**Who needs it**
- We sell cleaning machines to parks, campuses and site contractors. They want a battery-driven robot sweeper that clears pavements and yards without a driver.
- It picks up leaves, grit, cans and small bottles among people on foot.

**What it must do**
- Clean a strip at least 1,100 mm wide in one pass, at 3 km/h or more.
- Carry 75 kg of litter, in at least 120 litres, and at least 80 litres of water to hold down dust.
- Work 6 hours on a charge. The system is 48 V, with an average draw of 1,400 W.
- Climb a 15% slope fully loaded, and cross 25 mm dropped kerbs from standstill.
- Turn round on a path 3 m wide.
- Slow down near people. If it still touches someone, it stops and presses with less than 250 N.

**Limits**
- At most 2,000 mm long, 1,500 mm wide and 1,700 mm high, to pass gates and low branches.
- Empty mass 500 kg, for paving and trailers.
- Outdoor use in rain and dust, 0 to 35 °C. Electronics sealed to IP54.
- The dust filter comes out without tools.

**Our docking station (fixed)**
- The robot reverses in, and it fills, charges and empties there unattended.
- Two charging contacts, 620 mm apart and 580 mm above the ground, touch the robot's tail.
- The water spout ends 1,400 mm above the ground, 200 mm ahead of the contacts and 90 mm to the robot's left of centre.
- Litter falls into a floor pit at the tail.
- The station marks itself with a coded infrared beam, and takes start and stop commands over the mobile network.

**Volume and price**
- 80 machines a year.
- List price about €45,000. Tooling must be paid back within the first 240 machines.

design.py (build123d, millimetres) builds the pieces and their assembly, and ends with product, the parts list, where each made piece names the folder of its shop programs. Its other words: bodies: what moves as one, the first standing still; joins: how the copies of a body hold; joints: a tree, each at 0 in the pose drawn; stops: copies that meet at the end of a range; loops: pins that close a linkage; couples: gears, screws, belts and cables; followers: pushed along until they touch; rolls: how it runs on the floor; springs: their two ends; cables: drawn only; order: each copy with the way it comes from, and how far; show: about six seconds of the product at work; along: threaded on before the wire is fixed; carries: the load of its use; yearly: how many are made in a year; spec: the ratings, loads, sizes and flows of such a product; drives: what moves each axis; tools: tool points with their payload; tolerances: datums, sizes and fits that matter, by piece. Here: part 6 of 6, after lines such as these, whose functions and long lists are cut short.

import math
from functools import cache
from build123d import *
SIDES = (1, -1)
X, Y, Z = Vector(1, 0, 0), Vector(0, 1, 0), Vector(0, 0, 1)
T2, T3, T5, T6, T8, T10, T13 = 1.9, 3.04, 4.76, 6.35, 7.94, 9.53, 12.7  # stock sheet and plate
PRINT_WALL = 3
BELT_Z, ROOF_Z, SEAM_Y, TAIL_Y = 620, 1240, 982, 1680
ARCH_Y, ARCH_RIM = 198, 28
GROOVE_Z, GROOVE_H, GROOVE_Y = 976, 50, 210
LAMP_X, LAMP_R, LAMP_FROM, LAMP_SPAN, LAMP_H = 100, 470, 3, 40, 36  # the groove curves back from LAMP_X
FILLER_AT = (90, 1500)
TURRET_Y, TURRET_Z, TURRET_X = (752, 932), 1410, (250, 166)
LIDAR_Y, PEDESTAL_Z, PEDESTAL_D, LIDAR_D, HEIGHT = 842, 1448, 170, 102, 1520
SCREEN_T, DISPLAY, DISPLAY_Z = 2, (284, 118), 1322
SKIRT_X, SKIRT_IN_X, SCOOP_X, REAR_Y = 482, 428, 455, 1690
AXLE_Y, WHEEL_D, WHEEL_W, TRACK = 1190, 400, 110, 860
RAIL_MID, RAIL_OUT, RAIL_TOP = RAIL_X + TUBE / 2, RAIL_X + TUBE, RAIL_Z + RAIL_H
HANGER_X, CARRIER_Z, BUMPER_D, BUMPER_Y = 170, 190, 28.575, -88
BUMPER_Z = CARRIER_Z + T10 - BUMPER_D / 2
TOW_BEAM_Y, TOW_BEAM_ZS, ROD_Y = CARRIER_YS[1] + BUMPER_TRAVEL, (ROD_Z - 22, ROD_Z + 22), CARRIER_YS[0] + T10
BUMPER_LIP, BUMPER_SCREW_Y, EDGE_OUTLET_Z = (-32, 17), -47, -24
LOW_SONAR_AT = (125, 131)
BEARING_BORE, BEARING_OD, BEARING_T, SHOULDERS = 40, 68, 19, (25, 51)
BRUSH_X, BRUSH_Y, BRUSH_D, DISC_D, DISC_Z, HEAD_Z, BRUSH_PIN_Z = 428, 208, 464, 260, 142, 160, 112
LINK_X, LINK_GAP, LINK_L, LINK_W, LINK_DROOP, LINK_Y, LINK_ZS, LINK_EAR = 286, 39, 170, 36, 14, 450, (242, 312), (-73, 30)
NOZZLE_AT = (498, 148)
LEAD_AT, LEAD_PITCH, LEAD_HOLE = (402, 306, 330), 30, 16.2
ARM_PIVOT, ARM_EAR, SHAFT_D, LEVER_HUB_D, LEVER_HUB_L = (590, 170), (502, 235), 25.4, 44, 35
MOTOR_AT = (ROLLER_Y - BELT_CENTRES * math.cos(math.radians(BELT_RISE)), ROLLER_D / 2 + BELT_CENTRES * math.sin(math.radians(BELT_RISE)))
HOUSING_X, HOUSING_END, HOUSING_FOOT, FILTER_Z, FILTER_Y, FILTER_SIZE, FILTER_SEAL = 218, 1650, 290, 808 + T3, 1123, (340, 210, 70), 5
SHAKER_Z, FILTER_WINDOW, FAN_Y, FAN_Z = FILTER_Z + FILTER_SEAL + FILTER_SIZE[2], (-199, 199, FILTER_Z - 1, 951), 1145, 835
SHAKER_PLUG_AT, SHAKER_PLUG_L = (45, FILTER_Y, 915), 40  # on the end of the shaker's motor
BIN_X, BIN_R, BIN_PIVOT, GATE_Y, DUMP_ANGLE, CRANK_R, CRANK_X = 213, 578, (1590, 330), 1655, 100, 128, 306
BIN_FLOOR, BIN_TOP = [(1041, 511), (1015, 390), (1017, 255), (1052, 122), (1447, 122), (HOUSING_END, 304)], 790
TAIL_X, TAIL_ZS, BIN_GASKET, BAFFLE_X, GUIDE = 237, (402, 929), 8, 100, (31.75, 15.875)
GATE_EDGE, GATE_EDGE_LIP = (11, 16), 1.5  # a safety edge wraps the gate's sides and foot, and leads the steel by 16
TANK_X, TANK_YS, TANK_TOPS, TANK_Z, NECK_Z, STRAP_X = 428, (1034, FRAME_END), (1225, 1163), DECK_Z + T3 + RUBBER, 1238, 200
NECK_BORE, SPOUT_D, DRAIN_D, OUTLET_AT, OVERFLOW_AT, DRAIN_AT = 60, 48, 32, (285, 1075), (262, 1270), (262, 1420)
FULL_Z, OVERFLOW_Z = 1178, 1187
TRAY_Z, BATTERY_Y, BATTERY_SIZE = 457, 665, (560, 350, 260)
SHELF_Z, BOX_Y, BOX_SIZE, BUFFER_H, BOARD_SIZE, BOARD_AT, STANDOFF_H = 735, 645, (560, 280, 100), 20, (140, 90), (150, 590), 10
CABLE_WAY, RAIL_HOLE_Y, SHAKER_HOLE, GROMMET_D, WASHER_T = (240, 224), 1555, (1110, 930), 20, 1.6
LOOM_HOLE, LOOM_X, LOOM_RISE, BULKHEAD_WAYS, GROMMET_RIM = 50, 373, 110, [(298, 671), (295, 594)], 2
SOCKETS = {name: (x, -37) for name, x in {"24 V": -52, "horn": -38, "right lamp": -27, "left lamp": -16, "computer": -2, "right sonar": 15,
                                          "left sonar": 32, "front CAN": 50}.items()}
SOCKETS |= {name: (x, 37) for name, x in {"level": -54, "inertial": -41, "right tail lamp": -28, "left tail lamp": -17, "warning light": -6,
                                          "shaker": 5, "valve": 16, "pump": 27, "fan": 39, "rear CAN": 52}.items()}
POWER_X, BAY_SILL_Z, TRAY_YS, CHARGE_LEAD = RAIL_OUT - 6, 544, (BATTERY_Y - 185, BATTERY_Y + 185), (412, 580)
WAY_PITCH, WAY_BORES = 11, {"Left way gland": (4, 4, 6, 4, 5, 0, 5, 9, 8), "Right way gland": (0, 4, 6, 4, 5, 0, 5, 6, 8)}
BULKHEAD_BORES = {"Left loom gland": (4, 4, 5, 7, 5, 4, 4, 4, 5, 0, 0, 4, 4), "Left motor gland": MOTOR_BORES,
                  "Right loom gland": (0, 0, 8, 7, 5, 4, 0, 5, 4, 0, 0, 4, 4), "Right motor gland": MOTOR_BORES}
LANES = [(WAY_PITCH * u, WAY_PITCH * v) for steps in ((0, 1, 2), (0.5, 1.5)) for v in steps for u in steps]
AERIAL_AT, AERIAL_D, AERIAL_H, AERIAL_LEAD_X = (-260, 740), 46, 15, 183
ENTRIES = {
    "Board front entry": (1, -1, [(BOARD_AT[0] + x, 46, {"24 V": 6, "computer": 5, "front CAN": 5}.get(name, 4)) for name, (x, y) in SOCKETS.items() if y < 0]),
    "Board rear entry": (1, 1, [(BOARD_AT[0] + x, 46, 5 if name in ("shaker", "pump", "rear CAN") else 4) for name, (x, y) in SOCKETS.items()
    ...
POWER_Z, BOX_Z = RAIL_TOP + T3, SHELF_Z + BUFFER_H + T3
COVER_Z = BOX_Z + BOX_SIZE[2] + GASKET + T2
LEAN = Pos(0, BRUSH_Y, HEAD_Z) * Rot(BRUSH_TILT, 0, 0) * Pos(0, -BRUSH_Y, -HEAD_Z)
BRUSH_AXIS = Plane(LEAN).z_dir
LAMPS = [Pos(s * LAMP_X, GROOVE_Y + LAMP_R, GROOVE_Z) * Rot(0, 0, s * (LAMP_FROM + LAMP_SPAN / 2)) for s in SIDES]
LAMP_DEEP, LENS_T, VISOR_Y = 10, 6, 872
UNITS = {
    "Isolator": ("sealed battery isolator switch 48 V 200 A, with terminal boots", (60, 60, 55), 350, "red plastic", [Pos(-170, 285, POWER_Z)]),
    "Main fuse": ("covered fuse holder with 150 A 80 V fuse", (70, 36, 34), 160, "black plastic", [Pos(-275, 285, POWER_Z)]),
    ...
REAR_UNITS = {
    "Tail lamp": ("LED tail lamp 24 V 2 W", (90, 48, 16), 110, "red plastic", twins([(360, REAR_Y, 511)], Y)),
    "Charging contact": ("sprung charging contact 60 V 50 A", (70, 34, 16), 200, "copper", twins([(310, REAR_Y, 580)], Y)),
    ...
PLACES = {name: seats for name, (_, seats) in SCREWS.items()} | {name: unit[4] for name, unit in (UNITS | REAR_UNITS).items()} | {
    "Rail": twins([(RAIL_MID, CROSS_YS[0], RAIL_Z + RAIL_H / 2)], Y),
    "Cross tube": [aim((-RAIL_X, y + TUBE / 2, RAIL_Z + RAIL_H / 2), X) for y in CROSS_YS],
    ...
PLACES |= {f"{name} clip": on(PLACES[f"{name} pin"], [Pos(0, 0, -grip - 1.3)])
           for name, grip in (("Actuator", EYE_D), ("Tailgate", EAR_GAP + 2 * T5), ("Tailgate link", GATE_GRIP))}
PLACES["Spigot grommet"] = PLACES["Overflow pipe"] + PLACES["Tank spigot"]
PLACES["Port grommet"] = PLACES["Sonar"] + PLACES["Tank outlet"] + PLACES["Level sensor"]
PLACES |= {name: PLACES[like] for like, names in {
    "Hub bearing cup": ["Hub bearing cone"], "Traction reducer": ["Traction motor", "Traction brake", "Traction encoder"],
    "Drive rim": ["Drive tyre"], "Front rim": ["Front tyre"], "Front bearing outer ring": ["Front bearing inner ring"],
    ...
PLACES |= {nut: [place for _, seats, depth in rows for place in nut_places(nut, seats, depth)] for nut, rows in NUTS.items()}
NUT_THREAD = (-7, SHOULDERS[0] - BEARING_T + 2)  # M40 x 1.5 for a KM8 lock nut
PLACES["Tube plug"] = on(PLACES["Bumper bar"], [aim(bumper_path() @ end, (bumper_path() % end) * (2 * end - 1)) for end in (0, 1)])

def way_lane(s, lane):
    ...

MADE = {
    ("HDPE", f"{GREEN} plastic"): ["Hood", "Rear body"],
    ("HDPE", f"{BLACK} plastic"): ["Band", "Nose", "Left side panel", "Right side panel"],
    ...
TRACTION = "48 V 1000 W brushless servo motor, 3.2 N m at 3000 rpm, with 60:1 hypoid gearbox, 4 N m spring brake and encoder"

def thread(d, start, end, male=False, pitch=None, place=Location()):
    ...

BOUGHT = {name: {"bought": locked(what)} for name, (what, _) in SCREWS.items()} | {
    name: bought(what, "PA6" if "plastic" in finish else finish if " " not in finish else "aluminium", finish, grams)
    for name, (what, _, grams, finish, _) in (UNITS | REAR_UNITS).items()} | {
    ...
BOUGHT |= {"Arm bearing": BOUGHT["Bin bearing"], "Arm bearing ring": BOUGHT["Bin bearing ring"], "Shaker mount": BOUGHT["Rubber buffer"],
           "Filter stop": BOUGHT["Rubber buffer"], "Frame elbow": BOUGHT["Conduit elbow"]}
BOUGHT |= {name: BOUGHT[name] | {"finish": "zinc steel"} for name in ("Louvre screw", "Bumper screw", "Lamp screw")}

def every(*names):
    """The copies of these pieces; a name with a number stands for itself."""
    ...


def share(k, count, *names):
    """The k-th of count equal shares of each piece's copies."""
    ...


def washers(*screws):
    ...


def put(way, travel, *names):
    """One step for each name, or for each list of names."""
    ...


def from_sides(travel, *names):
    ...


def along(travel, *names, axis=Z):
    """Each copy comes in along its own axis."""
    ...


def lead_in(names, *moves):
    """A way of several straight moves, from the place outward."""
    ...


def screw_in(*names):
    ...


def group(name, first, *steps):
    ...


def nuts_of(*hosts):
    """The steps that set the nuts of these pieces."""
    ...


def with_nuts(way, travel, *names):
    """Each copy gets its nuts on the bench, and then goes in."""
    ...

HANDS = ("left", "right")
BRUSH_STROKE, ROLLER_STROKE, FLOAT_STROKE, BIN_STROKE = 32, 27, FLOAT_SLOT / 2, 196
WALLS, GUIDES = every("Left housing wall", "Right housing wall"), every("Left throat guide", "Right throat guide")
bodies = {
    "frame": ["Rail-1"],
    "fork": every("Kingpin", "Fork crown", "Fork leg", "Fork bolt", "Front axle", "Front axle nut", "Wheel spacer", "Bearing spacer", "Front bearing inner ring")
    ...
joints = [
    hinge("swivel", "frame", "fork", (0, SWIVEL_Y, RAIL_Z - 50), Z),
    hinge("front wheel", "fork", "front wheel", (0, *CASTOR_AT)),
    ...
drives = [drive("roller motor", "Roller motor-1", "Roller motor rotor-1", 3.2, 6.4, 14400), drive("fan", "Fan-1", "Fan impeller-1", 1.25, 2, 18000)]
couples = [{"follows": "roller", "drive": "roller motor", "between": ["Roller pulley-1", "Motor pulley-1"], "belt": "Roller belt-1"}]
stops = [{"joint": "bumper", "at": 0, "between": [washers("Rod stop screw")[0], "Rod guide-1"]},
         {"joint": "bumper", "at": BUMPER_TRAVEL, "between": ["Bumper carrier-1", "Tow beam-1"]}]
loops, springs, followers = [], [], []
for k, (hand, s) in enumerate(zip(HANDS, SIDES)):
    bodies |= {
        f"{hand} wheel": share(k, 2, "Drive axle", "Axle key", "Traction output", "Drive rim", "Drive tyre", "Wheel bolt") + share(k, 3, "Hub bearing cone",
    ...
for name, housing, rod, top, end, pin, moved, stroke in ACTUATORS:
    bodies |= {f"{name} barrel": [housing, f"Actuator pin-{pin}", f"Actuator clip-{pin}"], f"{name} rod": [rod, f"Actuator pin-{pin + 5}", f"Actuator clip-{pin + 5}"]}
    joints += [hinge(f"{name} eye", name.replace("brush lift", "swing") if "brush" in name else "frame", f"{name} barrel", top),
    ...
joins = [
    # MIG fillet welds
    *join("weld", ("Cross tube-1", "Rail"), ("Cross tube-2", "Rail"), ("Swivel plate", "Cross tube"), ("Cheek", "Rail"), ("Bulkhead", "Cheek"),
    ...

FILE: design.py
def hub_steps(k, spindle):
    bearings = [[f"Hub bearing cup-{n}", f"Hub bearing cone-{n}"] for n in (2 * k + 1, 2 * k + 2)]
    return group(f"hub {k + 1}", f"Hub housing-{k + 1}", along(60, *bearings, f"Hub seal-{k + 1}"), along(200, spindle), along(130, f"Hub nut-{k + 1}"),
                 along(60, f"Axle key-{k + 1}") if k < 2 else [])


def pinned(pins, clips):
    return along(32, *pins) + along(16, *clips, axis=-X)


def fit_units(*names):
    owners = [name for name, unit in UNITS.items() for _ in range(2 * len(unit[4]))]
    return along(110, *names) + screw_in([screw for screw, owner in zip(every("Unit screw"), owners) if owner in names])


BOXED = [name for name, unit in UNITS.items() if unit[4][0].position.Z == BOX_Z]
order = [
    {"put": ["Rail-1"]}, *put(-X, 100, "Cross tube", "Rail-2"), *put(-Z, 150, "Swivel plate", "Cheek"), *with_nuts(Z, 500, "Bulkhead"),
    *put(Z, 450, GUIDES, "Throat cap"), *group("roller hood", "Roller hood", nuts_of("Roller hood")), *lead_in(["@roller hood"], Y * -60, Z * 700),
    *put(Y, 700, "Right housing wall"), *with_nuts(Y, 700, "Left housing wall"),
    *group("roof", "Housing roof", put(Z, 20, "Filter post")),
    *put(Z, 300, "Deflector"), *put(Y, 700, "@roof", "Housing sill", "Bin hanger", "Outrigger"), *put(Z, 100, "Swivel cap", share(1, 2, "Loom bracket")),
    *put(Z, 200, "Front post", "Rear post", "Rear beam", "Bearer", "Top beam", "Mast arm", "Mast", "Mast plate"),
    *put(-Y, 100, "Shoulder stay", "Lock keeper", "Dump lug"),
    *with_nuts(-Y, 100, "Body rail"), *put(Y, 50, "Tailgate lug"),
    *put(-Z, 100, "Nose plate", "Bumper hanger", "Swing post", "Panel tab", "Rod guide", "Conduit bracket"),
    *group("tow beam", "Tow beam", put(Z, 60, "Tow lug"), put(X, 150, "Tow pin")), *put(-Y, 200, "@tow beam"), *put(-X, 50, "Roller lift lug"),
    *from_sides(50, "Panel standoff", "Bay sill"),
    # The frame is coated, and gets its rivet nuts, grommets and seals
    *nuts_of("Rail", "Cross tube", "Bearer", "Rear beam"), *along(20, "Grommet", "Hose grommet", every("Loom grommet")[2:], *BULKHEAD_BORES),
    *along(20, "Frame elbow", "Conduit nut"), *put(Y, 300, "Bin wiper"), *put(-Z, 300, "Bin floor seal"),
    # Wheel drives
    *(step for k in range(2) for step in put(-Z, 450, share(k, 2, *(name for name in BOUGHT if BOUGHT[name]["bought"] == TRACTION)))),
    *hub_steps(0, "Drive axle-1"), *put(X, 200, "@hub 1"), *hub_steps(1, "Drive axle-2"), *put(-X, 200, "@hub 2"), *screw_in("Hub screw"),
    # Nose, before the front wheel hides its screws
    *group("nose", "Nose", nuts_of("Nose"), along(30, every("Port grommet")[:2], "Sonar", "Number plate"), screw_in("Number plate screw"),
           put(Z, 80, ["Corner lidar", "Corner lidar window"]), screw_in("Corner lidar screw")),
    *put(-Y, 400, "@nose"), *screw_in("Nose screw"),
    *hub_steps(2, "Kingpin"), *put(-Z, 400, "@hub 3"), *screw_in("Swivel screw"),
    *group("fork", "Fork crown", put(-Z, 50, "Fork leg")), *put(-Z, 300, "@fork"), *screw_in("Fork bolt"),
    *group("front wheel", ["Front rim", "Front tyre"], put(X, 100, "Bearing spacer"), from_sides(40, ["Front bearing outer ring", "Front bearing inner ring"])),
    *put(-Z, 300, "@front wheel"), {"put": ["Wheel spacer-1"], "from": [0, 0, -1], "travel": 200}, {"put": ["Wheel spacer-2"], "from": [0, 0, -1], "travel": 200},
    *along(170, "Front axle"), *along(40, "Front axle nut"),
    # Main roller
    *put(-Z, 60, "Front flap", "Flap", "Flap strip"), *screw_in("Front flap screw", "Flap screw"),
    *along(60, ["Arm bearing", "Arm bearing ring"], "Arm bearing washer"), *screw_in("Arm bearing bolt"),
    *group("roller shaft", "Roller shaft", put(X, 150, "Roller hub-1"), along(40, "Roller pin")), *put(X, 800, "@roller shaft"),
    *put(-X, 800, ["Roller core", "Roller bristles"], "Roller hub-2"),
    *with_nuts(X, 150, "Chamber door-1"), *with_nuts(-X, 150, "Chamber door-2"), *screw_in("Chamber screw"),
    *from_sides(100, "Side skirt", "Skirt strip"), *screw_in("Skirt screw"),
    *put(X, 850, "Arm shaft"), *along(12, "Arm set screw"), *group("lift lever", "Lift lever", put(-X, 60, "Lever hub-2")), *put(-X, 100, "@lift lever"),
    *group("drive arm", "Drive arm", put(X, 20, "Guard plate", "Lower guard plate"),
           put(-X, 60, "Lever hub-1", ["Roller bearing-1", "Roller bearing ring-1"], ["Roller motor", "Roller motor rotor"]),
           along(20, share(0, 2, "Roller bearing washer"), washers("Roller motor screw")),
           screw_in(share(0, 2, "Roller bearing screw"), "Roller motor screw"), along(12, "Set screw-1")), *put(X, 300, "@drive arm"),
    *group("idler arm", "Idler arm", put(X, 60, ["Roller bearing-2", "Roller bearing ring-2"]), along(20, share(1, 2, "Roller bearing washer")),
           screw_in(share(1, 2, "Roller bearing screw")), along(12, "Set screw-2")),
    *put(-X, 200, "@idler arm"), *screw_in("Idler screw"), *put(-Y, 60, share(0, 2, "Lever pin")), *along(20, "Pulley key"),
    *group("roller pulley", "Roller pulley", along(60, "Pulley screw")), *put(X, 60, "Motor pulley", "Shaft end washer", "@roller pulley"), *screw_in("Shaft end screw"),
    {"put": ["Roller belt-1"], "in_place": "wound"},  # the endless belt is laid on with the motor slid in, then tensioned
    *group("belt guard", "Belt guard", put(-X, 20, "Guard gasket")), *put(X, 60, "@belt guard"), *screw_in("Guard screw"),
    # Fan, shaker and bin
    *lead_in(["Fan", "Fan impeller"], X * -3, Y * 220, Z * -45, X * -200),
    *lead_in(every("Fan screw")[::3], X * 30, Y * 600), *lead_in(every("Fan screw")[1:3], X * 30, Z * 400),
    *group("exhaust", "Exhaust hose", put(-Y, 30, "Hose clip")), *put(Y, 40, "@exhaust"),
    *put(Z, 200, "Filter gasket", "Shaker mount"), *along(20, "Shaker grommet"),
    *group("tailgate", "Tailgate", put(Z, 50, "Tailgate ear"), put(-Y, 60, "Tailgate rib"), put(Y, 50, "Tail cover"), screw_in("Tail cover screw"),
           put(-Y, 60, "Bin gasket", "Tailgate safety edge", "Tailgate link"), pinned(share(1, 2, "Tailgate link pin"), share(1, 2, "Tailgate link clip"))),
    *group("bin", "Bin floor", from_sides(50, "Bin doubler"), put(X, 450, "Bin tie"), from_sides(50, "Bin side", "Bin shaft"), put(Z, 700, "Bin boss"),
           put(Y, 400, "@tailgate"),
           pinned(share(0, 2, "Tailgate link pin"), share(0, 2, "Tailgate link clip"))),
    *put(Y, 700, "@bin"), *pinned(every("Tailgate pin"), every("Tailgate clip")),
    *from_sides(150, ["Bin bearing", "Bin bearing ring"], "Bin bearing washer"), *screw_in("Bin bearing bolt"), *along(12, share(1, 2, "Set screw")),
    *group("left crank", "Dump crank-1", put(-X, 50, "Lever hub-3")), *put(X, 150, "@left crank"),
    *group("right crank", "Dump crank-2", put(X, 50, "Lever hub-4")), *put(-X, 150, "@right crank"), *put(Y, 100, share(1, 2, "Lever pin")),

    # Side brushes
    *(step for k, (hand, s) in enumerate(zip(HANDS, SIDES)) for step in [
        *group(f"{hand} swing", f"Fork brace-{k + 1}", put(-Y, 60, share(k, 2, "Brush lift lug"), share(k, 2, "Link fork"), share(k, 2, "Swing housing", "Swing core")),
               screw_in(share(k, 2, "Brace screw"))),
        *put(-Z, 200, f"@{hand} swing", washers(f"Swing screw-{k + 1}")), *screw_in(share(k, 2, "Swing screw")),
        *(step for n, link in enumerate(("Lower link", "Upper link")) for name in [f"{hand} {link.lower()}"] for step in [
            *group(name, f"{link}-{k + 1}", put(X * -s, 50, share(2 * k + n, 4, "Link boss")), along(30, share(2 * k + n, 4, "Link bush"))),
            *lead_in([f"@{name}"], Y * -60, X * s * 45, Z * -350)]),
        *pinned(share(2 * k, 4, "Link pin"), share(2 * k, 4, "Link clip")),
        *group(f"{hand} head", f"Head plate-{k + 1}", put(BRUSH_AXIS, 120, share(k, 2, "Head upright"), share(k, 2, "Head guard"),
                share(k, 2, "Brush gearmotor", "Brush shaft")),
               screw_in(share(k, 2, "Brush motor screw")), put(-BRUSH_AXIS, 80, share(k, 2, "Brush flange")),
               along(60, share(k, 2, "Brush pin"), share(k, 2, "Conduit elbow", "Mist nozzle"))),
        *put(-Z, 250, f"@{hand} head"), *pinned(share(2 * k + 1, 4, "Link pin"), share(2 * k + 1, 4, "Link clip"))]),
    *put(-Y, 38.5, *(share(k, 3, "Lift actuator", "Lift rod") for k in range(2))), *lead_in(share(2, 3, "Lift actuator", "Lift rod"), Y * -38.5, X * -100),
    *put(-Y, 50, *(share(k, 2, "Dump actuator", "Dump rod") for k in range(2))),
    *pinned(every("Actuator pin"), every("Actuator clip")),
    *along(20, "Spring anchor"), *(step for k, s in enumerate(SIDES) for step in put(X * -s, 30, f"Brush spring-{k + 1}")),
    *fit_units("Low sonar"),
    *group("carrier", "Bumper carrier", put(-Z, 30, "Rod lug"), put(Y, 200, "Bumper rod"), screw_in("Rod screw"), put(Y, 200, "Bumper spring")),
    *put(-Y, 200, "@carrier"), *along(20, washers("Rod stop screw")), *screw_in("Rod stop screw"),
    *group("bumper", "Bumper bar", put(Z, 30, "Bumper plate"), put(-Y, 50, "Safety edge"), along(20, "Tube plug")), *put(-Y, 200, "@bumper"),
    *screw_in("Bumper screw"),
    # Battery, electrics and water
    *with_nuts(Z, 100, "Power plate"), *screw_in("Power plate screw"), *along(20, *WAY_BORES),
    *from_sides(60, "Sill seal", "Post seal"), *put(Y, 15, "Front tray seal"),
    *with_nuts(-Y, 300, "Band"), *put(Z, 80, "Joint seal"), *along(20, "Band sleeve", washers("Band screw", "Outer band screw")),
    *screw_in("Band screw", "Outer band screw"),
    *fit_units(*(name for name in UNITS if name not in (*BOXED, "Shaker motor", "Low sonar"))),
    *group("battery tray", "Battery tray", put(Z, 30, share(0, 2, "Loom bracket")), nuts_of("Battery tray"), along(20, every("Loom grommet")[:2]),
           put(Y, 20, "Rear tray seal")),
    *put(Z, 200, "@battery tray", "Battery"), *screw_in("Battery screw"), *with_nuts(Z, 200, "Shelf"), *screw_in("Tray screw"),
    *group("box", "Electronics tray", put(Z, 110, "Box end"), nuts_of("Electronics tray"), along(20, *ENTRIES)),
    *put(Z, 100, "Rubber buffer", "@box"), *screw_in("Buffer screw"),
    *fit_units(*BOXED), *put(Z, 120, "Board standoff", "Controller board"), *screw_in("Board screw"),
    *group("cover", "Electronics cover", put(-Z, 30, "Box gasket"), put(Z, 30, "Aerial")), *put(Z, 120, "Box spacer", "@cover"), *screw_in("Cover screw"),
    *group("deck", "Tank deck", put(Z, 30, "Tank guide"), nuts_of("Tank deck")), *lead_in(["@deck"], Z * 20, Y * 700),
    *screw_in("Deck screw"), *put(Z, 50, "Tank pad"),
    *group("tank", "Water tank", along(80, every("Port grommet")[2:], "Spigot grommet", "Neck grommet", "Tank outlet", "Tank spigot", "Level sensor"),
           along(230, "Overflow pipe"), put(Z, 300, "Tank strap")),
    *lead_in(["@tank"], Z * 30, Y * 700), *screw_in("Strap screw"),
    # Body
    *from_sides(150, ["Drive rim", "Drive tyre"]), *screw_in("Wheel bolt"),
    *with_nuts(X, 300, "Left side panel"), *with_nuts(-X, 300, "Right side panel"), *along(70, washers("Side panel screw")), *screw_in("Side panel screw"),
    *put(-X, 60, "Roller hatch"), *screw_in("Hatch screw"),
    *with_nuts(Z, 900, "Rear body"), *along(60, *REAR_UNITS, ["Stop button", "Stop button head"]), *screw_in("Rear unit screw", "Stop button screw"),
    *along(60, "Top lid"), *nuts_of("Top lid"), *along(80, "Lid screw"), *put(Z, 80, "Water inlet"), *along(80, "Funnel screw"),
    *group("pod", "Nose pod", along(40, every("Camera")[:3], "Depth camera-1")),
    *group("screen", "Display window", put(Y, 30, "Display")), *group("turret", "Turret", nuts_of("Turret"), put(-Y, 30, "@screen"), put(-Z, 20, "Turret gasket")),
    *group("hood", "Hood", nuts_of("Hood"), put(-Y, 150, "@pod", "Louvre"), screw_in("Pod screw", "Louvre screw"), along(40, "Camera-4"),
           along(60, "Lamp housing", "LED strip", "Lamp lens", axis=-Y), screw_in("Lamp screw"), from_sides(80, "Camera visor"), along(80, "Visor screw"),
           along(40, every("Depth camera")[1:]), put(Z, 100, "@turret"), screw_in("Turret screw")),
    *put(-Y, 3, "Seam gasket"), *lead_in(["@hood"], Y * -2, Z * 900),
    *(step for k, s in enumerate(SIDES) for some in (washers(*share(k, 2, "Seam screw")), share(k, 2, "Seam screw"))
      for step in lead_in(some, Y * -150, Z * -220, X * s * 500)),
    *(step for k, s in enumerate(SIDES) for name, move in (("Shoulder spacer", Z * -80), ("Body sleeve", Y * -110), ("Body screw", Y * -110), ("Sill screw", Z * 60))
      for some in (washers(*share(k, 2, name)), share(k, 2, name)) if some for step in lead_in(some, move, X * s * 100)),
    *along(20, washers("Shoulder screw")), *screw_in("Shoulder screw"),
    *group("lidar", "Lidar pedestal", put(Z, 50, ["Top lidar", "Top lidar window"]), screw_in("Lidar screw")), *put(Z, 60, "@lidar"), *screw_in("Pedestal screw"),
    # The filter goes in by the left doorway, as it does in service, with no tool: it is carried in 12 clear of its foam and set down, and the frame follows it
    *lead_in(["Dust filter"], Z * 14, Y * -150, Z * 41, Y * -215, X * 700),
    *group("shaker", "Shaker frame", put(-Z, 20, "Filter pin"), fit_units("Shaker motor")), *lead_in(["@shaker"], Z * 11, Y * -372, X * 720),
    *(step for k, s in enumerate(SIDES) for knob in every("Filter knob")[k::2][::-1] for step in lead_in([knob], Z * 19, X * -s * 20, Y * -400, X * 700)),
    *lead_in(["Shaker plug"], X * 12, Y * -400, X * 700),
    *group("filter cover", "Filter cover", put(Y, 30, "Cover gasket", "Cover spacer", "Filter stop")), *lead_in(["@filter cover"], Y * -150, X * 750),
    *lead_in(["Cover knob"], Y * -150, X * 750),
    *(step for k, (hand, s) in enumerate(zip(HANDS, SIDES)) for step in [
        *group(f"{hand} door", f"{hand.title()} door", put(X * -s, 30, share(k, 2, "Door gasket"), share(k, 2, "Door frame"), share(k, 2, "Hinge flap", "Hinge leaf")),
               put(X * s, 30, share(k, 2, "Door lock", "Lock grip")), put(X * -s, 30, share(k, 2, "Lock nut"), share(k, 2, "Lock cam"))),
        *lead_in([f"@{hand} door"], (0, -11.5, -9.5), X * s * 150), *screw_in(share(k, 2, "Hinge screw"))]),
    *put(-BRUSH_AXIS, 150, ["Side brush disc", "Side brush bristles"]), *along(20, "Brush washer"), *screw_in("Brush screw"),
]


def port(unit, along, rise, k=0, across=0):
    """A terminal on top of a unit, and a point above it."""
    _, size, _, _, places = UNITS[unit]
    return [(places[k] * Pos(along, across, size[2] + up)).position for up in (0, rise)]


def loom(s, lane, *ways):
    """One lane of the loom on the left (1) or right (-1) side."""
    across, up = LANES[lane]
    return [(s * (x + across), y, z + up) for way in ways for x, y, z in way]


def down(s, lane):
    """One lane through a cable way of the power plate."""
    x, y = way_lane(s, lane)
    return [(s * CABLE_WAY[0] + x, CABLE_WAY[1] + y, z) for z in (660, 510)]


def cable(d, start, *rest, to="frame", fast=2, loose=3, finish="black rubber"):
    """Straight runs and bends from one terminal to another; each end is given from its terminal outward."""
    points = [Vector(p) for way in (start, *rest[:-1], rest[-1][::-1]) for p in way]
    legs = [b - a for a, b in zip(points, points[1:])]
    need = [0] + [6 * d * math.tan(math.radians(a.get_angle(b)) / 2) + 1 for a, b in zip(legs, legs[1:])] + [0]
    room = [1] + [min(1, (leg.length - 2) / (a + b + 0.01)) for leg, a, b in zip(legs, need, need[1:])] + [1]
    back = [n * min(a, b) for n, a, b in zip(need, room, room[1:])]
    through = [["frame", list(p), list(leg.normalized())] for k, leg in enumerate(legs)
               for p in (points[k] + leg.normalized() * back[k], points[k + 1] - leg.normalized() * back[k + 1])]
    if to != "frame":  # the last points go with the moving body, and the bends before them hang free
        through[-fast - loose:] = [[to, *point[1:]] for point in through[-fast:]]
    return {"d": d, "finish": finish, "through": through}


def socket(name, run=None):
    """A socket of the controller board, and the way out of the box."""
    x, y = (a + b for a, b in zip(BOARD_AT, SOCKETS[name]))
    return [(x, y, BOX_Z + STANDOFF_H + 1.6), (x, y, BOX_Z + 46), (x, run or (450 if y < BOARD_AT[1] else 850), BOX_Z + 46)]


def front(x, z=BOX_Z + 42):
    """A socket on the front of the computer."""
    return [(x, 545, z), (x, 450, z)]


def behind(x, y, z=BOX_Z + 15):
    return [(x, y, z), (x, 850, z)]


def on_head(*points):
    return [(LEAN * Pos(point)).position for point in points]


# The looms pass the grommets of the tray's brackets, the bulkhead's glands and the rails' brackets
SIDE = [(LOOM_X - 11, y, 660) for y in (470, 850)]
GAP, LOW = ([(x - 11, y, z - 11) for y in (start, 1050)] for (x, z), start in zip(BULKHEAD_WAYS, (950, 914)))
BACK = [(LOOM_X - 11, y, 655) for y in (1160, 1280, 1535)] + [(262, 1580, 660)]
TERMINAL_Z = TRAY_Z + T5 + BATTERY_SIZE[2] - 45
HEAD_LOOPS = [on_head((452, 163, 245), (470, 60, 242), (500, 60, 334)), on_head((-486, 189, 245), (-595, 138, 245))]
HOSE_Y = LEAD_AT[1] - LEAD_PITCH / 2
HOSE_RUNS = [[(RAIL_OUT + 4, 400, 485), (419, 350, 400), (419, HOSE_Y, 400)],
             [(RAIL_OUT + 4, 350, 492), (398, 268, 472), (310, 268, 472), (200, 268, 498), (-200, 268, 498), (-330, 268, 460), (-395, 268, 400)]]

# Rails: 48 V 150 A from the battery, through main fuse, isolator and contactor to the fuse box; 24 V 25 A and 12 V 15 A from the two converters,
# which are fed ahead of the contactor through their own 30 A fuse. Each of their branches is fused beside them: on 24 V, 20 A for the actuators,
# 7.5 A for the controller board and 5 A for the safety relay; on 12 V, 10 A for the computer and 5 A for switch, lidars and router.
# The charging contacts (50 A, for a charge of 33 A) hang behind the isolator on a 50 A fuse, and are dead until the charge relay closes.
# Stop button, both safety edges, the lidars' inner field and the brake release's switch drop the safety relay. It opens the contactor, whose mirror
# contact it watches, takes away every driver's safe torque input, and cuts the coils of the spring brakes; key switch and reset button start it again,
# but not while the brakes are released by hand. It holds the robot to 0.1 m/s in reverse, and the wheels to 0.3 m/s while the lidars' outer field or the low sonars see anything,
# and stops reversing and tipping while the rear sonars do. While the dock receiver reads the dock's beam, the two tail sonars are muted and the
# wheels are held to 0.1 m/s. The bin tips only there, or while the key is turned and the reset button held.
# Red and blue cables and the two from the charging contacts have one core; the others hold all the leads of their load.
cables = [
    cable(11, [(-240, y, TERMINAL_Z) for y in (480, 435)], [(-270, 380, 700)], port("Main fuse", -22, 105), finish="red rubber"),  # battery plus
    cable(11, [(-190, y, TERMINAL_Z) for y in (480, 435)], [(-20, 350, 720)], port("Fuse box", -20, 120), finish="blue rubber"),  # battery minus
    cable(11, port("Main fuse", 15, 70), port("Isolator", -18, 50, across=18), finish="red rubber"),
    cable(11, port("Isolator", 10, 62, across=-18), port("Contactor", -18, 50), finish="red rubber"),
    cable(11, port("Contactor", 18, 50), port("Fuse box", -42, 78), finish="red rubber"),
    cable(6, port("Isolator", -2, 26, across=-22), port("Auxiliary fuse", -16, 50), finish="red rubber"),
    cable(9, port("Isolator", 22, 36, across=-22), port("Charge fuse", -16, 60), finish="red rubber"),
    cable(9, port("Charge fuse", 12, 42), port("Charge relay", -26, 38), finish="red rubber"),
    *(cable(6, port("Auxiliary fuse", 16, 110, across=v), port(name, -20, 50, across=-36), finish="red rubber") for name,
            v in (("Converter 24 V", -6), ("Converter 12 V", 6))),
    *(cable(6, port("Fuse box", u, 95, across=25), port(name, 10, 90, across=-36), finish="blue rubber") for name,
            u in (("Converter 24 V", -55), ("Converter 12 V", -40))),
    *(cable(9, [(s * 310, REAR_Y, 580), (s * 310, 1600, 580)], [(s * CHARGE_LEAD[0], y, CHARGE_LEAD[1]) for y in (1540, 455)],
            [(s * 330, 455, 625), (s * 300, 455, 690)], end)
      for s, end in zip(SIDES, (port("Charge relay", 30, 130), [(-150, 490, 690), (-150, 455, 690)]))),  # charging contacts, plus and minus
    cable(5, port("Brush driver", 20, 35, across=-36), port("Charge relay", 8, 39)),  # CAN
    cable(5, port("Charge relay", -8, 85), [(60, 490, 678), (60, 440, 678)]),  # CAN to the battery's management
    cable(8, port("Fuse box", 0, 50), port("Brush driver", -5, 52, across=-36)),  # 48 V 16 A
    cable(8, port("Converter 24 V", -50, 36, across=-24), port("Branch fuses", -38, 54, across=8)),  # 24 V 25 A, 4 mm2
    cable(7, port("Converter 12 V", -50, 40, across=-36), port("Branch fuses", 38, 50, across=8)),  # 12 V 15 A, 2.5 mm2
    cable(8, port("Branch fuses", -26, 143, across=-6), port("Actuator driver", -50, 135, across=-36)),  # 24 V 20 A
    cable(5, port("Branch fuses", -2, 153, across=-6), port("Safety relay", -35, 125)),
    cable(5, port("Safety relay", -20, 65), port("Contactor", 0, 57, across=-22)),  # contactor's coil and mirror contact
    cable(5, port("Safety relay", 36, 30, across=15), port("Actuator driver", 40, 52, across=-36), finish="yellow rubber"),  # safe torque off
    cable(5, port("Safety relay", -46, 30, across=-16), port("Brush driver", 54, 52, across=-36), finish="yellow rubber"),  # safe torque off
    cable(5, port("Safety relay", 48, 24), port("Actuator driver", 56, 46, across=-36)),  # CAN
    cable(6, port("Branch fuses", -14, 178, across=-6), socket("24 V")),  # 24 V to the controller board
    cable(7, port("Branch fuses", 14, 180, across=-6), front(-45)),  # 12 V to the computer, which feeds cameras and display
    cable(6, port("Branch fuses", 26, 80, across=-6), loom(-1, 6, SIDE), behind(-195, 773)),  # 12 V to switch, lidars and router
    # Traction: 48 V 75 A peak; safe torque off with the encoder's echo; motor; encoder; brake coil; Bowden cable of the hand release
    *(c for k, s in enumerate(SIDES) for c in (
        cable(10, port("Fuse box", 40 + 15 * s, 60), loom(s, 0, SIDE), port("Traction driver", -30, 55, k, -46 * s)),
        cable(5, port("Safety relay", -41 + 5 * s, 45, across=16), loom(s, 9, SIDE), port("Traction driver", -52, 40, k, -46 * s), finish="yellow rubber"),
        cable(10, port("Traction driver", -30, 45, k, 46 * s), [(s * 286, 914, 660)], loom(s, 0, LOW), [(s * 283, AXLE_Y + s * 95, 575)],
              [(s * 283, AXLE_Y + s * 54, 412), (s * 283, AXLE_Y + s * 95, 412)], finish="orange rubber"),
        cable(6, port("Traction driver", -10, 32, k, 46 * s), [(s * 296, 916, 680)], loom(s, 4, LOW), [(s * 283, AXLE_Y, 506), (s * 283, AXLE_Y, 555)]),
        cable(5, port("Safety relay", -21 + 5 * s, 45, across=16), loom(s, 10, SIDE), [(s * 318, 908, 655)], loom(s, 2, LOW), [(s * 300, AXLE_Y + s * 70, 565)],
              [(s * 283, AXLE_Y + s * d, 465) for d in (43, 70)], finish="yellow rubber"),
        cable(5, port("Brake release", 44, 50, across=9 * s), [(s * 306, 914, 700)], loom(s, 8, LOW), [(s * 283, AXLE_Y - s * 70, z) for z in (461, 598)]))),
    cable(4, port("Safety relay", 30, 60, across=-16), loom(1, 6, SIDE), [(330, 890, 715)], port("Brake release", -40, 80, across=-11),
          finish="yellow rubber"),  # the hand release's switch
    cable(5, socket("rear CAN"), port("Traction driver", 9, 60, across=46)),  # CAN from the controller board, and from driver to driver
    cable(5, *(port("Traction driver", -56, 24, k, 46 * s) for k, s in enumerate(SIDES))),
    cable(5, port("Traction driver", 50, 24, across=46), port("Roller driver", -50, 28, across=46)),
    cable(5, port("Traction driver", 50, 24, across=-46), port("Roller driver", -50, 28, across=-46), finish="yellow rubber"),  # safe torque off
    cable(10, port("Fuse box", 40, 70, across=22), loom(1, 1, SIDE), [(365, 895, 700)], port("Roller driver", -25, 58, across=-46)),  # 48 V 50 A peak
    cable(9, port("Roller driver", 30, 72, across=-46), [(380, 890, 700)], loom(1, 2, SIDE[::-1]), down(1, 7), [(205, 300, 490), (200, 380, 420), (90, 470, 400)],
          [(RAIL_OUT - 190, *MOTOR_AT), (90, *MOTOR_AT)], to="roller arms", finish="orange rubber"),  # roller motor and its Hall encoder
    cable(10, port("Fuse box", 0, 70, across=22), loom(-1, 1, SIDE), [(-365, 895, 700)], port("Brake chopper", -25, 58, across=41)),  # takes the braking current
    cable(8, port("Fuse box", 20, 80, across=22), loom(-1, 2, SIDE, GAP), [(-345, FAN_Y, z) for z in (FAN_Z - 50, 700)]),  # fan, 48 V 10 A
    cable(4, socket("fan"), [(-295, 880, 725)], loom(-1, 8, GAP), [(-385, FAN_Y, z) for z in (FAN_Z - 50, 720)]),  # fan's speed input and Hall signal
    # Brush motors with their Hall encoders: bare to the elbow on the frame, and from there in a conduit
    *(c for s, hand, elbow, loop, reach in zip(SIDES, HANDS, PLACES["Frame elbow"], HEAD_LOOPS, (100, 188)) for c in (
        cable(8, port("Brush driver", s * 40, 110, across=-36), down(s, 8), [(s * 262, 290, 482), (s * 330, 298, 455), (s * 345, 345, 445), (s * 402, 345, 445)],
              [(elbow * Pos(0, 0, -z)).position for z in (8, 60)]),
        cable(16, [(elbow * Pos(x, 0, 17)).position for x in (46, reach)], loop, to=f"{hand} head", fast=2 * len(loop) - 1, loose=1 - s))),
    cable(5, socket("front CAN"), port("Actuator driver", -42, 110, across=36)),  # CAN
    cable(5, port("Actuator driver", -56, 30, across=36), port("Brush driver", 50, 30, across=36)),  # CAN
    # Actuators: motor, end switches and Hall encoder in one cable each
    *(cable(6, port("Actuator driver", 10 * s, 75, across=-36), down(s, 2), [(s * 205, 290, 505), (s * 185, 352, 500)],
            [(s * (LINK_X - d), 358, 496) for d in (22, 60)], to=f"{hand} brush lift barrel") for s, hand in zip(SIDES, HANDS)),
    cable(6, port("Actuator driver", -25, 85, across=-36), down(-1, 7), [(-250, 278, 490), (-320, 278, 470), (-405, 278, 470), (-405, 560, 470), (-400, 640, 420)],
          [(-378, ARM_EAR[0] + d, 386) for d in (60, 110)], to="roller lift barrel"),
    *(cable(7, port("Actuator driver", 30 + 15 * s, 75, across=36), loom(s, 3, SIDE, GAP, BACK[:2]), [(s * 385, 1400, 700)],
            [(s * 333, 1490, 791), (s * 395, 1490, 791)],
            to=f"{hand} dump barrel") for s, hand in zip(SIDES, HANDS)),
    # Safety relay's inputs, with 24 V for the sensors
    cable(5, port("Safety relay", 0, 55), loom(-1, 4, SIDE, GAP, BACK), [(-292, 1638, 860), (-280, 1605, 860)], finish="yellow rubber"),  # stop button
    cable(5, port("Safety relay", 46, 60, across=16), loom(1, 8, SIDE), loom(1, 4, GAP, BACK), [(325, TAIL_Y, 860), (325, 1645, 860)],
          finish="yellow rubber"),  # key switch and reset button
    cable(4, port("Safety relay", 20, 40), down(1, 0), [(212, 278, 480), (200, 275, 400), (196, 235, 335), (192, 135, 300), (192, 85, 230), (192, 58, 146)],
          [(60, 58, 146), (60, 0, 146)], [(0, BUMPER_Y + d, BUMPER_Z + EDGE_OUTLET_Z + 4) for d in (6, 30)],
          to="bumper", loose=2, finish="yellow rubber"),  # safety edge
    cable(4, port("Safety relay", 38, 60, across=-16), loom(1, 4, SIDE), loom(1, 0, GAP, BACK), [(262, 1620, 800), (262, 1600, 905)],
          [(TAIL_X - 4, GATE_Y - GATE_EDGE[1] - d, 905) for d in (0, 30)], to="tailgate", loose=3, finish="yellow rubber"),  # the tailgate's safety edge
    cable(4, port("Safety relay", 46, 60, across=-16), loom(1, 5, SIDE), loom(1, 1, GAP, BACK), [(285, 1650, 690)], [(325, TAIL_Y, 740), (325, 1650, 740)],
          finish="yellow rubber"),  # dock receiver
    *(c for s in SIDES for c in (
        cable(5, port("Safety relay", 8 * s, 50, across=-16), down(s, 6), [(s * 225, 284, 485), (s * 290, 286, 448), (s * 405, 286, 425)],
              [(s * 408, 224, 417), (s * 402, 250, 418)], finish="yellow rubber"),  # corner lidar's fields
        cable(4, port("Safety relay", -24 + 4 * s, 50, across=-16), down(s, 1),
              [(s * x, y, z) for x, y, z in ((218, 284, 480), (196, 284, 400), (190, 240, 328), (186, 140, 294), (186, 90, 226), (186, 68, LOW_SONAR_AT[1]))],
              [(s * LOW_SONAR_AT[0], y, LOW_SONAR_AT[1]) for y in (TOW_BEAM_Y, 68)], finish="yellow rubber"),  # low sonar
        cable(4, port("Safety relay", 5 * s, 55, across=16), loom(s, 11, SIDE, GAP, BACK), [(s * 310, REAR_Y, 455), (s * 310, 1635, 455), (s * 275, 1635, 640)],
              finish="yellow rubber"),  # tail sonar
        cable(4, port("Safety relay", 20 + 5 * s, 55, across=16), loom(s, 12, SIDE, GAP, BACK[:2]),
              [(s * SKIRT_X, 1596, 510), (s * 404, 1596, 510), (s * 404, 1596, 660)], finish="yellow rubber"))),  # corner sonar
    # Outputs and inputs of the controller board
    cable(5, socket("pump"), loom(1, 8, GAP), port("Water pump", -20, 45)),
    cable(4, socket("valve"), loom(1, 6, GAP), port("Water valve", 0, 28)),
    cable(5, socket("shaker"), loom(1, 2, GAP), [(45 + SHAKER_PLUG_L, FILTER_Y, 915), (110, FILTER_Y, 915), (170, *SHAKER_HOLE), (312, *SHAKER_HOLE), (312, 1095, 690)]),
    cable(4, socket("horn"), [(0, 300, 700)], port("Horn", 0, 26, across=8)),
    cable(4, socket("level"), [(-205, 900, 800)], [(-150, 1013, TANK_Z + 30), (-150, 975, TANK_Z + 30), (-205, 930, TANK_Z + 10)]),  # tank empty
    *(cable(4, socket(f"{hand} lamp"), [(lamp * Pos(0, -LAMP_R - v, 0)).position for v in (PRINT_WALL, -60)]) for hand, lamp in zip(HANDS, LAMPS)),
    *(cable(4, socket(f"{hand} tail lamp"), [(s * 300, 865, 725)], loom(s, 5, GAP, BACK[:2]),
            [(s * 360, REAR_Y, 511), (s * RAIL_MID, RAIL_HOLE_Y, 511), (s * RAIL_MID, RAIL_HOLE_Y, 640)]) for s, hand in zip(SIDES, HANDS)),
    cable(4, socket("warning light"), loom(1, 7, GAP, BACK), [(270, 1660, 880), (250, 1658, 1060)], [(0, TAIL_Y, 1095), (0, 1658, 1095)]),
    *(cable(4, socket(f"{hand} sonar"), down(s, 3), [(s * 205, 295, 450), (s * 130, 290, 430), (s * 40, 180, 420), (s * 40, 110, 420), (s * 90, 110, 440)],
            [(sonar * Pos(0, 0, v)).position for v in (-16, -32)]) for s, hand, sonar in zip(SIDES, HANDS, PLACES["Sonar"])),
    cable(4, socket("inertial", 690), port("Inertial unit", 0, 24)),
    cable(5, socket("computer"), front(-25)),  # CAN between board and computer
    # Ethernet and camera links
    cable(5, [(-150, 685, 775)], [(-150, 723, 775)]),
    cable(5, behind(-105, 773), behind(112, 773)),  # router
    cable(3, [(AERIAL_LEAD_X, y, BOX_Z + 15) for y in (773, 820)], [(x, 820, 825) for x in (AERIAL_LEAD_X, AERIAL_AT[0])],
          [(AERIAL_AT[0], y, COVER_Z + 5) for y in (AERIAL_AT[1] + AERIAL_D / 2, 820)]),  # its aerial
    cable(6, behind(-130, 773), [(-200, 872, 800), (-200, 872, 1050)], [(0, LIDAR_Y + 36, PEDESTAL_Z), (0, LIDAR_Y + 36, 1200)]),  # top lidar
    *(cable(5, behind(-165 + 10 * s, 773), loom(-1, 7 + (s < 0), SIDE[::-1]), down(s, 4), [(s * 235, 278, 480), (s * 290, 278, 440), (s * 390, 278, 425)],
            [(s * 400, 220, 417), (s * 390, 245, 417)]) for s in SIDES),  # corner lidars
    cable(5, behind(-80, 685, 800), [(-190, 885, 800), (-190, 850, 1050)], [(-60, TURRET_Y[0] + 12, DISPLAY_Z), (-60, 800, DISPLAY_Z)]),  # display
    *(cable(5, behind(-140 + 10 * s, 685, 802), [(-215 + 4 * s, 862, 802), (-215 + 4 * s, 862, 1040), (s * 330, 866, 1050)],
            [(s * 475, VISOR_Y, 1094), (s * 400, VISOR_Y, 1094)]) for s in SIDES),  # shoulder cameras
    # Tank full: the computer tells the dock to stop
    cable(4, behind(-60, 685, 795), [(-195, 910, 795), (-195, 950, 1135), (-195, 996, 1135)], [(-150, 1013, FULL_Z), (-150, 996, FULL_Z)]),
    cable(5, behind(-200, 685, 802), loom(-1, 7, GAP, BACK), [(-262, 1660, 880), (-250, 1658, 990)], [(0, TAIL_Y, 1010), (0, 1658, 1010)]),  # rear cameras
    cable(5, front(-100), [(0, 180, GROOVE_Z - 8), (0, 300, GROOVE_Z - 8)]),  # front depth camera
    *(cable(3, front(-130 - 15 * k), [(x, 300, GROOVE_Z + 4), (x, 190, GROOVE_Z + 4), (7 * x, 182, GROOVE_Z + 16)], [(camera * Pos(0, 0, -18)).position - Z * 9])
      for k, (x, camera) in enumerate(zip((0, 6, -6), PLACES["Camera"]))),
    cable(3, front(-190), [(0, ARCH_Y + 12, 825), (0, 280, 825)]),
    # Water: overflow to the road; drain; then tank, pump, valve, nozzles. The first three hoses have clips, not drawn
    cable(24, [(*OVERFLOW_AT, z) for z in (TANK_Z - 19, 890)], [(250, 1345, z) for z in (300, 740)]),
    cable(24, [(*DRAIN_AT, z) for z in (TANK_Z - 19, 205)], [(258, 1581, 205)]),
    cable(14, [(*OUTLET_AT, z) for z in (TANK_Z - 21, 910)], [(252, 1080, z) for z in (785, 825)], finish="clear"),
    cable(8, port("Water pump", 50, 40), [(250, 1182, 630), (250, 1250, 630), (323, 1250, 700)], finish="white plastic"),
    # The spray hoses stay out of the bay: they drop behind the post, and are tied along the rail under the sill
    *(cable(6, [(262 + 5 * s, y, 630) for y in (1138, 1095 + 5 * s)], [(RAIL_OUT + 4, 1075 + 5 * s, z) for z in (620, run[0][2])], run,
            [(s * LEAD_AT[0], HOSE_Y, z) for z in (370, 283)], [(s * 505, HOSE_Y - 6, 283)],
            on_head(*((s * NOZZLE_AT[0], NOZZLE_AT[1], z) for z in (HEAD_Z + T6 + 48, 290))),
            to=f"{hand} head", fast=3, loose=1) for s, hand, run in zip(SIDES, HANDS, HOSE_RUNS)),
]

product = {
    "name": "Autonomous outdoor street sweeper robot",
    "yearly": 80,
    "pieces": {name: {"folder": name.lower().replace(" ", "_"), "material": material, "finish": finish}
               | ({"threads": [thread(BEARING_BORE, *NUT_THREAD, True, 1.5)]} if name in ("Drive axle", "Kingpin") else {})
               for (material, finish), names in MADE.items() for name in names} | BOUGHT,
    "bodies": bodies, "joins": joins, "joints": joints, "loops": loops, "stops": stops, "drives": drives, "couples": couples,
    "springs": springs, "followers": followers,
    "rolls": {"along": [0, -1, 0], "wheels": [["left wheel", "Drive tyre-1"], ["right wheel", "Drive tyre-2"], ["front wheel", "Front tyre-1"]]},
    "tools": [{"on": "Bin floor-1", "at": [0, 1350, BIN_FLOOR[1][1] + T2], "payload_kg": 75}],
    "carries": [{"on": ["Bin floor-1"], "newtons": 740}, {"on": ["Tank deck-1"], "newtons": 980}],
    "tolerances": {"together": [["Arm shaft", "Lever hub"], ["Bin shaft", "Lever hub"], ["Roller shaft", "Roller hub"]]},
    "cables": cables,
    "order": order,
    "show": [
        {"move": {"roll": 1500, "left brush": 1440, "right brush": 1440, "roller motor": 8640, "fan": 7200}, "seconds": 2.5, "steady": True},
        {"move": {"left brush lift": BRUSH_STROKE, "right brush lift": BRUSH_STROKE, "roller lift": ROLLER_STROKE}, "seconds": 1},
        {"move": {"roll": 0}, "seconds": 1.5},
        {"move": {"left dump": BIN_STROKE}, "seconds": 1.5},
        {"move": {"left dump": 0, "left brush lift": 0, "right brush lift": 0, "roller lift": 0}, "seconds": 1.5},
    ],
    "spec": {"size": [1300, 1800, 1520], "grams": 500000, "volts": 48, "watts": 1400, "run_hours": 6, "use": "vehicle, outdoor",
             "flows": [{"of": "water", "bar": 0, "in": [*FILLER_AT, NECK_Z - 3], "out": list((PLACES["Tank outlet"][0] * Pos(0, 0, 19)).position), "bore": 6}]},
}
